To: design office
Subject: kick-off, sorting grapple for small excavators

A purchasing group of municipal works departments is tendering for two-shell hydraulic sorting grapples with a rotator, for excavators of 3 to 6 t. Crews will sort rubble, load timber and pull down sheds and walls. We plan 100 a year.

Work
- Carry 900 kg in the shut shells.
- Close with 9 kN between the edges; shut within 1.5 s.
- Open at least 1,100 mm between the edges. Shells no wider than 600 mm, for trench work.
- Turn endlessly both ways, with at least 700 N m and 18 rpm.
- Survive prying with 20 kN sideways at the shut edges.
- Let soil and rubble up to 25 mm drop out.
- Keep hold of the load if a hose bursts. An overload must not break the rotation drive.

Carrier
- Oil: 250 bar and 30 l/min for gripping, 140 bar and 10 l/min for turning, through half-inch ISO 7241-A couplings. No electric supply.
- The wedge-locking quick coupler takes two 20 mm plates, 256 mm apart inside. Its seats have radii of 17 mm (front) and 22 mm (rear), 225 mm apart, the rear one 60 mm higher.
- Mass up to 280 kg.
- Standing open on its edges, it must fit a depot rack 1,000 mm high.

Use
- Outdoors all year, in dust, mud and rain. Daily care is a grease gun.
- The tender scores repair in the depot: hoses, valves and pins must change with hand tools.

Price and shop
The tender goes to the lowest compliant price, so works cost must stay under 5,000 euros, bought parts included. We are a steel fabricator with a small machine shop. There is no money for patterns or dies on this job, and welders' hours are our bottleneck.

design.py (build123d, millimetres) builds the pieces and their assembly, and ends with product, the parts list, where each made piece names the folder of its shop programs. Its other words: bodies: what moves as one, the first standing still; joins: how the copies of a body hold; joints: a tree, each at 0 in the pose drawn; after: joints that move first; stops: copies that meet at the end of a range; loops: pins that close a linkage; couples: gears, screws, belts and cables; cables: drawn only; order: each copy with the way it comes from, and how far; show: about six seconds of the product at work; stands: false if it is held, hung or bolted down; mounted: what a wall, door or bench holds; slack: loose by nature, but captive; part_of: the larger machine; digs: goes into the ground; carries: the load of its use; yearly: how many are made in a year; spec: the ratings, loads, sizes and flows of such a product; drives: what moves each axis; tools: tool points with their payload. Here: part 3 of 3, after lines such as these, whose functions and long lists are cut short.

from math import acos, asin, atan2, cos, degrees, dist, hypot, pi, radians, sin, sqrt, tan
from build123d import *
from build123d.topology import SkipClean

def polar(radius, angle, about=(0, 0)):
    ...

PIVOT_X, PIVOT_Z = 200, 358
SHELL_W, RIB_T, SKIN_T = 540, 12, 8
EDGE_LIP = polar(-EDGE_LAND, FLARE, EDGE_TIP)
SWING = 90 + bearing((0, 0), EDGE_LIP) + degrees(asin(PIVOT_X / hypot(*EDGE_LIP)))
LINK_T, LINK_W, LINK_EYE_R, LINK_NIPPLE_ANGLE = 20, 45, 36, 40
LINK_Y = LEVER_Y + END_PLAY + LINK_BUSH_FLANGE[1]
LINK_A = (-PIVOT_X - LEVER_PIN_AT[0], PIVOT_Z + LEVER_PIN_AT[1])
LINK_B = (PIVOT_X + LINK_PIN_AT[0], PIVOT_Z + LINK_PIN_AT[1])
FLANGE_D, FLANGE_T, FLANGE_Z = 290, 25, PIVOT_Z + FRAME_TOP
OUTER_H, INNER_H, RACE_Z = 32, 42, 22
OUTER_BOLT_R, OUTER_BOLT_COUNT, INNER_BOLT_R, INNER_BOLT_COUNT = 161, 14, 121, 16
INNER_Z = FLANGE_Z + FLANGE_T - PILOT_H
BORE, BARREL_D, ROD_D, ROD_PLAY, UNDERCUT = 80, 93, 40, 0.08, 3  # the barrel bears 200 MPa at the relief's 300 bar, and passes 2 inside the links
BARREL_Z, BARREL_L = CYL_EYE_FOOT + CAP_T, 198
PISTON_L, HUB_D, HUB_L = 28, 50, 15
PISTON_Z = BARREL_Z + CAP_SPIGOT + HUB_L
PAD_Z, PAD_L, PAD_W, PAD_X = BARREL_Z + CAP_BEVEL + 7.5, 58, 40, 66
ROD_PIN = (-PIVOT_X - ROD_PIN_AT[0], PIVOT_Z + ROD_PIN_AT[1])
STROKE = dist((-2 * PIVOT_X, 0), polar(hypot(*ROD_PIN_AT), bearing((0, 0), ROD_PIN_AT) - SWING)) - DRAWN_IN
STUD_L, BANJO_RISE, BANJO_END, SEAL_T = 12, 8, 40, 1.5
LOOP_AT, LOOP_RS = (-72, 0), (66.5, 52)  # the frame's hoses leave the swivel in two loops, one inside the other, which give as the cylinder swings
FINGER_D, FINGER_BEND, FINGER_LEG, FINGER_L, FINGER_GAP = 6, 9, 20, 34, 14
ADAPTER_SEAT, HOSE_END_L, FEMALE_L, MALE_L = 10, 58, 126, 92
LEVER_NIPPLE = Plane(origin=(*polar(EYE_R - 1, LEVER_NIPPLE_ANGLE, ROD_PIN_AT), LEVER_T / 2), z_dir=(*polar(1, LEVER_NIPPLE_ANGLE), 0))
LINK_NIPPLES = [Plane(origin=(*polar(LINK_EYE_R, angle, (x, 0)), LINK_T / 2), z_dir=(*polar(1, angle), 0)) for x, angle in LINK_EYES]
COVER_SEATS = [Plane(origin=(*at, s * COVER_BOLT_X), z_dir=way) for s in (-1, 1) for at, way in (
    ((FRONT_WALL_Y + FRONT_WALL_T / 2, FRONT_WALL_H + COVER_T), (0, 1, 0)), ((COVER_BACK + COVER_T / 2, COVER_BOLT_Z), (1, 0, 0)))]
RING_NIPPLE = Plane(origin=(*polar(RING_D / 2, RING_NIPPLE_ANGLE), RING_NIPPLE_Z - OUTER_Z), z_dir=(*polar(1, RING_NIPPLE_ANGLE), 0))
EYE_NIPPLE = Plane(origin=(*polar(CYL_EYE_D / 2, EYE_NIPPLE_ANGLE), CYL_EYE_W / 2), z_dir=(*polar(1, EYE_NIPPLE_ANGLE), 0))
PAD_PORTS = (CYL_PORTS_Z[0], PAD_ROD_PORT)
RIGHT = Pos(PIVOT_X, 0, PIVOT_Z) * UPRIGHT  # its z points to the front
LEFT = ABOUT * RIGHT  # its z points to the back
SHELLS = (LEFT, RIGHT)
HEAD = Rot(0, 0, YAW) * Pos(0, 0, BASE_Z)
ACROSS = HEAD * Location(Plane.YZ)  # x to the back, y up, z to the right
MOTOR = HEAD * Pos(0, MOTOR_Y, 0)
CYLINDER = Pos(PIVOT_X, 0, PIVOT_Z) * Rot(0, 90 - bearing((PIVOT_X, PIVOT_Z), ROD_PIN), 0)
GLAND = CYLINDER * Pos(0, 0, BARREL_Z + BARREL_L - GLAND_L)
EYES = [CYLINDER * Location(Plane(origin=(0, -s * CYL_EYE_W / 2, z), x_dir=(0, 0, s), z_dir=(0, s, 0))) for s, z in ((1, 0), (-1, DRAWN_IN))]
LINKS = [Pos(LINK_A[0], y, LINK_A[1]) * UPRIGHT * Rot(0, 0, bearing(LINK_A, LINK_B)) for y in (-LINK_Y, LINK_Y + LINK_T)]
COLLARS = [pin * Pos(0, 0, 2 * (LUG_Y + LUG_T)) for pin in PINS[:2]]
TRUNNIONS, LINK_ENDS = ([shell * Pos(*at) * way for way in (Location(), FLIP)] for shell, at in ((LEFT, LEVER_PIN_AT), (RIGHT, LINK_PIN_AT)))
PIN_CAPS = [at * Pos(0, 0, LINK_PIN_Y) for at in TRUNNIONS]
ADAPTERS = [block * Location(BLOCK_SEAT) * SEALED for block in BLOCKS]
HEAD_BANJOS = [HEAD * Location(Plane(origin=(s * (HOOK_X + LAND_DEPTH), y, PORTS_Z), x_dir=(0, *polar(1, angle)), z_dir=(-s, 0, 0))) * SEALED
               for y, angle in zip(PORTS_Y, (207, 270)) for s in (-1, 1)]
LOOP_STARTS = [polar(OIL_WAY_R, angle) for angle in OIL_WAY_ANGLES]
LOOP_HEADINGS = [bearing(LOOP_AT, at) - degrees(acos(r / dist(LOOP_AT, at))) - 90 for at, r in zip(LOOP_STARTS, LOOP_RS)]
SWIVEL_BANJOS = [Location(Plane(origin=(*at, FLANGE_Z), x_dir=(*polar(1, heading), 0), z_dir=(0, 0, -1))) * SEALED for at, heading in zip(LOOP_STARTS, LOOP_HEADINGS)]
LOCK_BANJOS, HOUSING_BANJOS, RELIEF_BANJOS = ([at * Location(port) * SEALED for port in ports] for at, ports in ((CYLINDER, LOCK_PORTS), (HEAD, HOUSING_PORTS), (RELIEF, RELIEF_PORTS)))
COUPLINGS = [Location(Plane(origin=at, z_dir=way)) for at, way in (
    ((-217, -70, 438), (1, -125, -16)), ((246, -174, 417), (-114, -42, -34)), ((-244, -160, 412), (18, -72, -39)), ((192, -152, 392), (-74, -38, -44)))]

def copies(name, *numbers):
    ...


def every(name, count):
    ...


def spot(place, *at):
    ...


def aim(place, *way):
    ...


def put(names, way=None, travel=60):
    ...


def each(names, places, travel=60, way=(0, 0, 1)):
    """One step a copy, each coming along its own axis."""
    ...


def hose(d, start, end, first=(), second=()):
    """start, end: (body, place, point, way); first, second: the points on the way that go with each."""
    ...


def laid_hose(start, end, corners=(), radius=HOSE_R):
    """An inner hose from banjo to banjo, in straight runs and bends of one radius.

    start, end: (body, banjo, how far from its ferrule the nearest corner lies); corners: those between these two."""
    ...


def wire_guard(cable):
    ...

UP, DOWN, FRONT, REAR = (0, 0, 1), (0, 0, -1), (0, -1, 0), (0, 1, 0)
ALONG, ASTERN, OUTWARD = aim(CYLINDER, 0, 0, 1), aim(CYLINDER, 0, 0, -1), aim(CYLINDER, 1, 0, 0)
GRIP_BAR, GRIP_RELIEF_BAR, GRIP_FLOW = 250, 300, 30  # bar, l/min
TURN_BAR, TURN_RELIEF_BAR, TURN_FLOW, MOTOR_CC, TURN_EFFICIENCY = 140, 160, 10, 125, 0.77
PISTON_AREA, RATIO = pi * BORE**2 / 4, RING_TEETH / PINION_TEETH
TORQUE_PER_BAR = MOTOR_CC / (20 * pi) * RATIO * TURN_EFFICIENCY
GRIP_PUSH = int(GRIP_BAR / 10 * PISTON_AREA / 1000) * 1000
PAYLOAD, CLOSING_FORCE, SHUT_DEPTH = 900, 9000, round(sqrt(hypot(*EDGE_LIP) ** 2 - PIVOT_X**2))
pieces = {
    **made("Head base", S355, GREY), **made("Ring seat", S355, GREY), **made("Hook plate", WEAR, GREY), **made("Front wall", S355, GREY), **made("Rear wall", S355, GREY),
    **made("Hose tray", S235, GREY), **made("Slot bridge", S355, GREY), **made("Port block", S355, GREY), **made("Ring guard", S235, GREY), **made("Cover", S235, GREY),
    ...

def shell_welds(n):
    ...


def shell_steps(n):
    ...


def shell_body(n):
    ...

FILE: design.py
# MAG fillets with a throat of 6 (3 on sheet and round the cylinder's pad and block), and filled bevels at the cylinder's cap, pad and rod, the
# lever pins and the ring seat's rim. The feed pipe is TIG welded last. The seams round port blocks, pad, block and pipe run all round
# and are oil-tight. The beads are not drawn
welds = [
    *(("Head base-1", b) for b in ("Ring seat-1", "Hook plate-1", "Hook plate-2", "Front wall-1", "Rear wall-1", "Ring guard-1")),
    *((f"Hook plate-{n}", b) for n in (1, 2) for b in ("Front wall-1", "Rear wall-1", f"Hose tray-{n}", f"Slot bridge-{n}", f"Port block-{3 - n}", f"Port block-{5 - n}")),
    *((f"Cheek-{n}", b) for n in (1, 2) for b in ("Frame flange-1", f"Cheek rim-{n}")),
    *((f"{plate}-{n}", boss) for n, bosses in ((1, (2, 3)), (2, (1, 4))) for plate in ("Cheek", "Cheek rim") for boss in copies("Pivot boss", *bosses)),
    *(("Frame flange-1", rim) for rim in every("Cheek rim", 2)), ("Cheek-1", "Name panel-1"), ("Cheek-1", "Type panel-1"), ("Frame flange-1", "Hose guide-1"),
    *shell_welds(1), *shell_welds(2), ("Hinge lug-1", "Pin collar-1"), ("Hinge lug-4", "Pin collar-2"), *zip(every("Lever pin", 2), every("Cylinder lever", 2)),
    ("Cylinder cap-1", "Cylinder eye-1"), ("Cylinder cap-1", "Barrel-1"), ("Barrel-1", "Valve pad-1"), ("Barrel-1", "Pipe block-1"),
    ("Feed pipe-1", "Valve pad-1"), ("Feed pipe-1", "Pipe block-1"), ("Rod-1", "Cylinder eye-2"),
]
presses = [
    *zip(every("Pivot bush", 4), every("Pivot boss", 4)), *zip(every("Eye bush", 2), every("Cylinder eye", 2)), *zip(every("Link bush", 4), copies("Link", 1, 1, 2, 2)),
]

HEAD_RIGHT, HEAD_LEFT, HEAD_FRONT, HEAD_REAR = (aim(HEAD, *way) for way in ((1, 0, 0), (-1, 0, 0), FRONT, REAR))
# Every screw without a lock nut or lock washer, and the gland, goes in with threadlocker; the ring's screws are class 10.9. The frame is turned on its ring
# to bring each outer screw clear of the cheeks. Each inner hose is crimped to its two banjos first; the two on the holding valve take a
# ring spanner, from the frame's open end. Piston and gland are screwed home, though their steps give only the way that they come
# In service the cover opens on motor, valve, swivel housing, head hoses and the plug over the inner screws. The rod pin draws out with the
# shells shut; the cylinder then comes out with the right main pin, and the links with the link pin and the left main pin.
order = [
    {"group": "head", "steps": [
        put("Head base-1"), put("Ring seat-1", DOWN), put("Ring guard-1", DOWN), put(every("Hook plate", 2), UP), put("Front wall-1", HEAD_FRONT), put("Rear wall-1", HEAD_REAR),
        put(["Port block-2", "Port block-4", "Slot bridge-1"], HEAD_RIGHT), put(["Port block-1", "Port block-3", "Slot bridge-2"], HEAD_LEFT),
        put("Hose tray-1", HEAD_RIGHT, 100), put("Hose tray-2", HEAD_LEFT, 100)]},
    {"group": "frame", "steps": [
        put("Frame flange-1"), put(every("Cheek", 2), DOWN), put(copies("Pivot boss", 2, 3), FRONT), put(copies("Pivot boss", 1, 4), REAR),
        put(["Cheek rim-1", "Name panel-1", "Type panel-1"], FRONT, 100), put("Cheek rim-2", REAR, 100), put("Hose guide-1", DOWN),
        put(copies("Pivot bush", 2, 3), FRONT), put(copies("Pivot bush", 1, 4), REAR),
        put(["Inner ring-1", "Outer ring-1"], UP), put(every("Inner ring screw", INNER_BOLT_COUNT), UP, 80),
        put("Swivel shaft-1", UP, 100), put(every("Swivel screw", 4), UP, 60), put(copies("Stud washer", 5, 6), DOWN), put("Hose banjo-5", DOWN, 30), put("Hose banjo-6", DOWN, 30)]},
    {"group": "motor", "steps": [
        put(["Motor-1", "Motor shaft-1"]), put("Pinion-1", DOWN), put("Pinion washer-1", DOWN), put("Lock washer-4", DOWN), put("End bolt-4", DOWN),
        put("Relief valve-1", HEAD_REAR), put(every("Valve screw", 4), HEAD_REAR)]},
    {"group": "housing", "steps": [put("Swivel housing-1"), put(every("Swivel seal", 3), UP, 80), {"put": every("Swivel guide", 2), "in_place": "opened"}]},
    {"group": "barrel", "steps": [
        put("Barrel-1"), put("Cylinder cap-1", ASTERN), put("Cylinder eye-1", ASTERN), put(["Valve pad-1", "Pipe block-1"], OUTWARD), put("Feed pipe-1", REAR),
        put("Eye bush-1", FRONT), put("Grease nipple-7", aim(EYES[0] * Location(EYE_NIPPLE), *UP))]},
    {"group": "gland", "steps": [put("Gland-1"), put("Rod seal-1", ASTERN, 40), put("Wiper-1", ALONG, 20),
                                 {"put": ["Back-up ring-1"], "in_place": "opened"}, put("Gland ring-1", ASTERN, 20)]},
    {"group": "piston", "steps": [put("Piston-1"), put("Piston seal-1", ALONG, 20), put("Piston ring-1", ALONG, 20)]},
    {"group": "rod", "steps": [
        put("Rod-1"), put("Cylinder eye-2", ALONG), put("Eye bush-2", FRONT), put("Grease nipple-8", aim(EYES[1] * Location(EYE_NIPPLE), *UP)),
        put("@gland", ASTERN, 220), put("@piston", ASTERN), put("Set screw-1", OUTWARD, 30), {"put": ["Guide ring-1"], "in_place": "opened"}]},
    {"group": "cylinder", "steps": [
        put("@barrel"), put("@rod", ALONG, 200), put(every("Port ring", 2), OUTWARD), put("Holding valve-1", OUTWARD), put(copies("Valve screw", 5, 6, 7, 8), OUTWARD)]},
    *({"group": f"link {n}", "steps": [put(f"Link-{n}"), put(copies("Link bush", 2 * n - 1, 2 * n), way),
                                       *each(copies("Grease nipple", 2 * n + 9, 2 * n + 10), [LINKS[n - 1] * Location(at) for at in LINK_NIPPLES], 20)]} for n, way in ((1, REAR), (2, FRONT))),
    *({"group": f"lever {n}", "steps": [put(f"Cylinder lever-{n}"), put(f"Lever pin-{n}", way)]} for n, way in ((1, REAR), (2, FRONT))),
    {"group": "right shell", "steps": shell_steps(2)},
    {"group": "left shell", "steps": [
        *shell_steps(1), put(copies("Grease nipple", 5, 6), aim(LEFT * Location(LEVER_NIPPLE), *UP), 20),
        put("@cylinder", OUTWARD, 150), put("Rod pin-1", FRONT, 130), put("End washer-3", REAR, 20), put("Lock washer-3", REAR, 20), put("End bolt-3", REAR, 30),
        put("@link 1", FRONT, 30), put("@link 2", REAR, 30), *each(every("Pin cap", 2), PIN_CAPS, 20), *each(every("Cap screw", 2), PIN_CAPS, 30)]},
    put("@head"), put("@frame", DOWN, 200), put(every("Outer ring screw", OUTER_BOLT_COUNT), DOWN, 60),
    put("Grease nipple-9", aim(HEAD * Location(RING_NIPPLE), *UP), 30), put("Grease nipple-10", HEAD_REAR, 20),
    put([*every("Torque screw", 2), "Screw plug-1"], UP), put("@housing", UP, 200), put("Swivel plate-1", UP), put("Lock washer-5", UP), put("End bolt-5", UP),
    put("@motor", UP, 250), put(every("Motor washer", 2), UP, 150), put(every("Motor screw", 2), UP, 150),
    *(step for name in ("Stud washer", "Hose banjo") for step in each(copies(name, 9, 10, 11, 12, 1, 2, 3, 4), HOUSING_BANJOS + RELIEF_BANJOS + HEAD_BANJOS, 14)),
    put("@left shell", DOWN, 300), put("Main pin-1", FRONT, 320), put("@right shell", (1, 0, 0), 300), put("Main pin-2", FRONT, 320),
    *each(every("Cross bolt", 2), COLLARS, 80, (1, 0, 0)), *each(every("Lock nut", 2), COLLARS, 30, (-1, 0, 0)),
    put("Link pin-1", FRONT, 150), *each(every("End washer", 2), LINK_ENDS, 20), *each(every("Lock washer", 2), LINK_ENDS, 20), *each(every("End bolt", 2), LINK_ENDS, 30),
    *({"put": [f"{name}-{n}"], "path": [[0, s * (STUD_L + 2), 0], [300, 0, 60]]} for n, s in ((7, -1), (8, 1)) for name in ("Stud washer", "Hose banjo")),
    put(copies("Grease nipple", 1, 3), FRONT, 20), put(copies("Grease nipple", 2, 4), REAR, 20),
    put("Belly guard-1", DOWN), put(every("Guard screw", 8), DOWN, 30), put("Cover-1", UP, 200),
    *(step for name in ("Cover washer", "Cover bolt") for step in each(every(name, 4), [ACROSS * Location(at) for at in COVER_SEATS], 30)),
    put("Warning plate-1", HEAD_FRONT), put(every("Warning screw", 2), HEAD_FRONT, 30),
    *each(every("Adapter washer", 4), ADAPTERS), *each(every("Adapter", 4), ADAPTERS), *each(every("Hose end", 4), ADAPTERS),
    *each(every("Female coupling", 2) + every("Male coupling", 2), COUPLINGS),
]

# There is nothing electric. The excavator supplies two oil circuits, and its spring-centred valves and lockout lever stop both:
#   grip, 250 bar, 30 l/min: front hoses > port blocks > inner hoses > swivel > frame hoses > holding valve > cylinder; left shuts, right opens.
#     The holding valve keeps the grip if a hose bursts, and lets the shells give way when they are prised to 300 bar.
#   turn, 140 bar (160 at the relief valve), 10 l/min: rear hoses > port blocks > inner hoses > relief valve > motor
COIL_WIRE, COIL_PITCH = 2, 7
OUTER_HOSES = [  # diameter, the loop, and the part that lies on the shell
    (17, [(-240, 84, 822), (-280, 99, 826), (-322, 112, 810), (-363, 124, 778), (-399, 136, 700), (-384, 146, 618), (-340, 152, 522)], [(-280, 132, 456), (-232, 30, 443)]),
    (17, [(232, 92, 822), (272, 100, 822), (305, 105, 790), (318, 110, 720), (300, 138, 625), (335, 172, 515)],
     [(400, 158, 455), (449, 95, 424), (450, 5, 420), (405, -75, 430), (335, -132, 434)]),
    (13, [(-238, 190, 815), (-264, 226, 802), (-279, 256, 756), (-270, 282, 692), (-200, 310, 604), (-148, 312, 548)],
     [(-150, 286, 492), (-248, 178, 474), (-284, 90, 468), (-272, -20, 444), (-255, -100, 431)]),
    (13, [(228, 194, 822), (262, 216, 817), (296, 238, 770), (317, 266, 689), (326, 292, 580)],
     [(348, 268, 492), (378, 170, 446), (347, 12, 437), (296, -70, 440), (240, -122, 425)]),
]
FREE_ENDS = {"shut hose": "Female coupling-1", "open hose": "Female coupling-2", "left turn hose": "Male coupling-1", "right turn hose": "Male coupling-2"}
CLEAR = dict(zip(FREE_ENDS, (40, 40, 18, 22)))
GRIP_HOSE_LEADS, TURN_HOSE_LEADS = (125, 65), (63, 61)  # the grip hoses cross over in front of the swivel; the turn hoses hang in a U
LOOP_Z, BIGHT_Z = FLANGE_Z - SEAL_T - BANJO_RISE, FLANGE_Z - FINGER_GAP / 2
LOOP_LEAVES, LOCK_LEADS = (-3, -20), (35, 22)  # x at which each frame hose leaves the cheek, and its straight run into the holding valve


def frame_hose(start, end, at, heading, radius, leaves, lead):
    left, first = LOOP_AT[0] - radius, (radius + at[1]) / -sin(radians(heading)) - BANJO_END
    return laid_hose(("frame", start, first), ("barrel", end, lead), [(left, -radius, LOOP_Z), (left, 0, BIGHT_Z), (left, radius, LOOP_Z), (leaves, radius, LOOP_Z)], radius)


outer_hoses = [hose(d, ("head", start, (0, 0, ADAPTER_SEAT + HOSE_END_L), UP), (free, end, (0, 0, 0), UP), *way)
               for (d, *way), start, end, free in zip(OUTER_HOSES, ADAPTERS, COUPLINGS, FREE_ENDS)]
cables = [
    *outer_hoses,
    *(laid_hose(("head", start, leads[0]), ("head", end, leads[1]))
      for start, end, leads in zip(HEAD_BANJOS, HOUSING_BANJOS + RELIEF_BANJOS, 2 * [GRIP_HOSE_LEADS] + 2 * [TURN_HOSE_LEADS])),
    *map(frame_hose, SWIVEL_BANJOS, LOCK_BANJOS[::-1], LOOP_STARTS, LOOP_HEADINGS, LOOP_RS, LOOP_LEAVES, LOCK_LEADS),
    *map(wire_guard, outer_hoses),
]

BANJO_MOUTH, END_MOUTH = (BANJO_END - 15, 0, BANJO_RISE), (0, 0, ADAPTER_SEAT + HOSE_END_L - 15)

flows = [
    *({"of": "oil", "bar": bar, "in": spot(a, *END_MOUTH), "out": spot(b, *BANJO_MOUTH), "bore": 5}
      for a, b, bar in zip(ADAPTERS, HEAD_BANJOS, (GRIP_BAR, GRIP_BAR, TURN_RELIEF_BAR, TURN_RELIEF_BAR))),
    *({"of": "oil", "bar": GRIP_BAR, "in": spot(a, *BANJO_MOUTH), "out": spot(b, *BANJO_MOUTH), "bore": 5} for a, b in zip(HOUSING_BANJOS, SWIVEL_BANJOS)),
    *({"of": "oil", "bar": bar, "in": spot(CYLINDER, PAD_X - 3, 0, port), "out": spot(CYLINDER, 0, (BORE + HUB_D) / 4, room), "bore": 5}
      for port, room, bar in zip(PAD_PORTS, (PISTON_Z - HUB_L / 2, BARREL_Z + BARREL_L / 2), (GRIP_RELIEF_BAR, GRIP_BAR))),
]

product = {
    "name": "Rotating hydraulic sorting grapple",
    "yearly": 100,
    "pieces": pieces,
    "bodies": {
        "head": ["Head base-1"],
        "frame": ["Frame flange-1", *every("Cheek", 2), *every("Cheek rim", 2), *every("Pivot boss", 4), *every("Pivot bush", 4), "Name panel-1", "Type panel-1", "Hose guide-1",
                  "Belly guard-1", *every("Guard screw", 8), "Inner ring-1", *every("Inner ring screw", INNER_BOLT_COUNT), "Swivel shaft-1",
                  *every("Swivel screw", 4), "Swivel plate-1", "Lock washer-5", "End bolt-5", *copies("Hose banjo", 5, 6), *copies("Stud washer", 5, 6)],
        "pinion": ["Pinion-1", "Motor shaft-1", "Pinion washer-1", "Lock washer-4", "End bolt-4"],
        "left shell": [*shell_body(1), "Rod pin-1", "End washer-3", "Lock washer-3", "End bolt-3", *every("Lever pin", 2), *every("Pin cap", 2), *every("Cap screw", 2),
                       *copies("Grease nipple", 5, 6)],
        "right shell": [*shell_body(2), "Link pin-1", *every("End washer", 2), *every("Lock washer", 2), *every("End bolt", 2)],
        "front link": ["Link-1", *copies("Link bush", 1, 2), *copies("Grease nipple", 11, 12)],
        "rear link": ["Link-2", *copies("Link bush", 3, 4), *copies("Grease nipple", 13, 14)],
        "barrel": ["Barrel-1", "Cylinder cap-1", "Cylinder eye-1", "Eye bush-1", "Grease nipple-7", "Valve pad-1", "Pipe block-1", "Feed pipe-1", "Holding valve-1",
                   *copies("Valve screw", 5, 6, 7, 8), *every("Port ring", 2), *copies("Hose banjo", 7, 8), *copies("Stud washer", 7, 8),
                   "Gland-1", "Gland ring-1", "Back-up ring-1", "Rod seal-1", "Wiper-1"],
        "rod": ["Rod-1", "Cylinder eye-2", "Eye bush-2", "Grease nipple-8", "Piston-1", "Set screw-1", "Piston seal-1", "Guide ring-1", "Piston ring-1"],
        **{body: [coupling] for body, coupling in FREE_ENDS.items()},
    },
    "joins": [*([a, b, "weld"] for a, b in welds), *([a, b, "press"] for a, b in presses)],
    "joints": [
        {"name": "rotation", "type": "hinge", "on": "head", "moves": "frame", "at": [0, 0, INNER_Z + RACE_Z], "axis": UP, "after": CLEAR},
        {"name": "pinion", "type": "hinge", "on": "head", "moves": "pinion", "at": spot(MOTOR, 0, 0, 0), "axis": UP},
        {"name": "left shell", "type": "hinge", "on": "frame", "moves": "left shell", "at": [-PIVOT_X, 0, PIVOT_Z], "axis": FRONT, "range": [0, round(SWING, 1)], "after": CLEAR},
        {"name": "right shell", "type": "hinge", "on": "frame", "moves": "right shell", "at": [PIVOT_X, 0, PIVOT_Z], "axis": REAR, "range": [0, round(SWING, 1)], "after": CLEAR},
        *({"name": link, "type": "hinge", "on": "left shell", "moves": link, "at": [LINK_A[0], y, LINK_A[1]], "axis": REAR}
          for link, y in (("front link", -LINK_Y - LINK_T / 2), ("rear link", LINK_Y + LINK_T / 2))),
        {"name": "barrel", "type": "hinge", "on": "right shell", "moves": "barrel", "at": [PIVOT_X, 0, PIVOT_Z], "axis": REAR},
        {"name": "grip", "type": "slide", "on": "barrel", "moves": "rod", "at": spot(GLAND, 0, 0, 0), "axis": ALONG, "range": [0, round(STROKE - 0.1, 1)], "after": CLEAR},
        *({"name": body, "type": "hinge", "on": "head", "moves": body, "at": way[0][-1], "axis": (-1, 0, 0), "slack": True}
          for body, (_, *way) in zip(FREE_ENDS, OUTER_HOSES)),
    ],
    "loops": [
        {"between": ["rod", "left shell"], "at": [ROD_PIN[0], 0, ROD_PIN[1]], "axis": REAR},
        *({"between": [link, "right shell"], "at": [LINK_B[0], y, LINK_B[1]], "axis": REAR}
          for link, y in (("front link", -LINK_Y - LINK_T / 2), ("rear link", LINK_Y + LINK_T / 2))),
    ],
    "couples": [{"follows": "pinion", "drive": "rotation", "ratio": RATIO, "between": ["Pinion-1", "Inner ring-1"]}],
    "stops": [{"joint": "grip", "at": 0, "between": ["Piston-1", "Cylinder cap-1"]},
              {"joint": "grip", "at": round(STROKE - 0.1, 1), "between": every("Cutting edge", 2)}],
    "drives": [
        {"joint": "rotation", "by": ["Motor-1", "Motor shaft-1"], "rated": round(TURN_BAR * TORQUE_PER_BAR), "peak": round(TURN_RELIEF_BAR * TORQUE_PER_BAR),
         "speed": round(TURN_FLOW * 1000 / MOTOR_CC / RATIO * 6 * 0.95)},
        # The push that shuts; the pull that opens is three quarters of it
        {"joint": "grip", "by": ["Barrel-1", "Rod-1"], "rated": GRIP_PUSH, "peak": GRIP_PUSH,
         "speed": round(GRIP_FLOW * 1e6 / 60 / PISTON_AREA)},
    ],
    "tools": [{"on": "Cutting edge-2", "at": spot(RIGHT, *EDGE_LIP, 0), "payload_kg": PAYLOAD}],
    "carries": [{"on": every("Skin", 2), "newtons": round(PAYLOAD * 9.81, -1)}],
    "order": order,
    "show": [{"move": CLEAR, "seconds": 0.6}, {"move": {"grip": round(STROKE - 0.1, 1)}, "seconds": 1.5}, {"move": {"rotation": 180}, "seconds": 2}, {"move": {"grip": 0}, "seconds": 1.2},
             {"move": {"rotation": 0}, "seconds": 2}],
    "stands": False,
    "mounted": every("Hook plate", 2),
    "part_of": "excavator",
    "digs": [*every("Cutting edge", 2), *every("Side rib", 4), *every("Skin", 2)],
    "spec": {
        "grams": 250000,
        "size": [1230, SHELL_W, None],
        "work": [{"drive": "grip", "by": "fluid", "out": "right shell", "travel": 70, "newtons": CLOSING_FORCE * SHUT_DEPTH, "rated": GRIP_PUSH}],
        "loads": [{"in": "Barrel-1", "bar": GRIP_RELIEF_BAR}, {"in": "Swivel housing-1", "bar": GRIP_BAR},
                  *({"on": f"Cutting edge-{n}", "newtons": CLOSING_FORCE, "way": aim(shell, *polar(1, SWING), 0), "at": spot(shell, *EDGE_LIP, 0)} for n, shell in enumerate(SHELLS, 1))],
        "flows": flows,
    },
    "cables": cables,
}
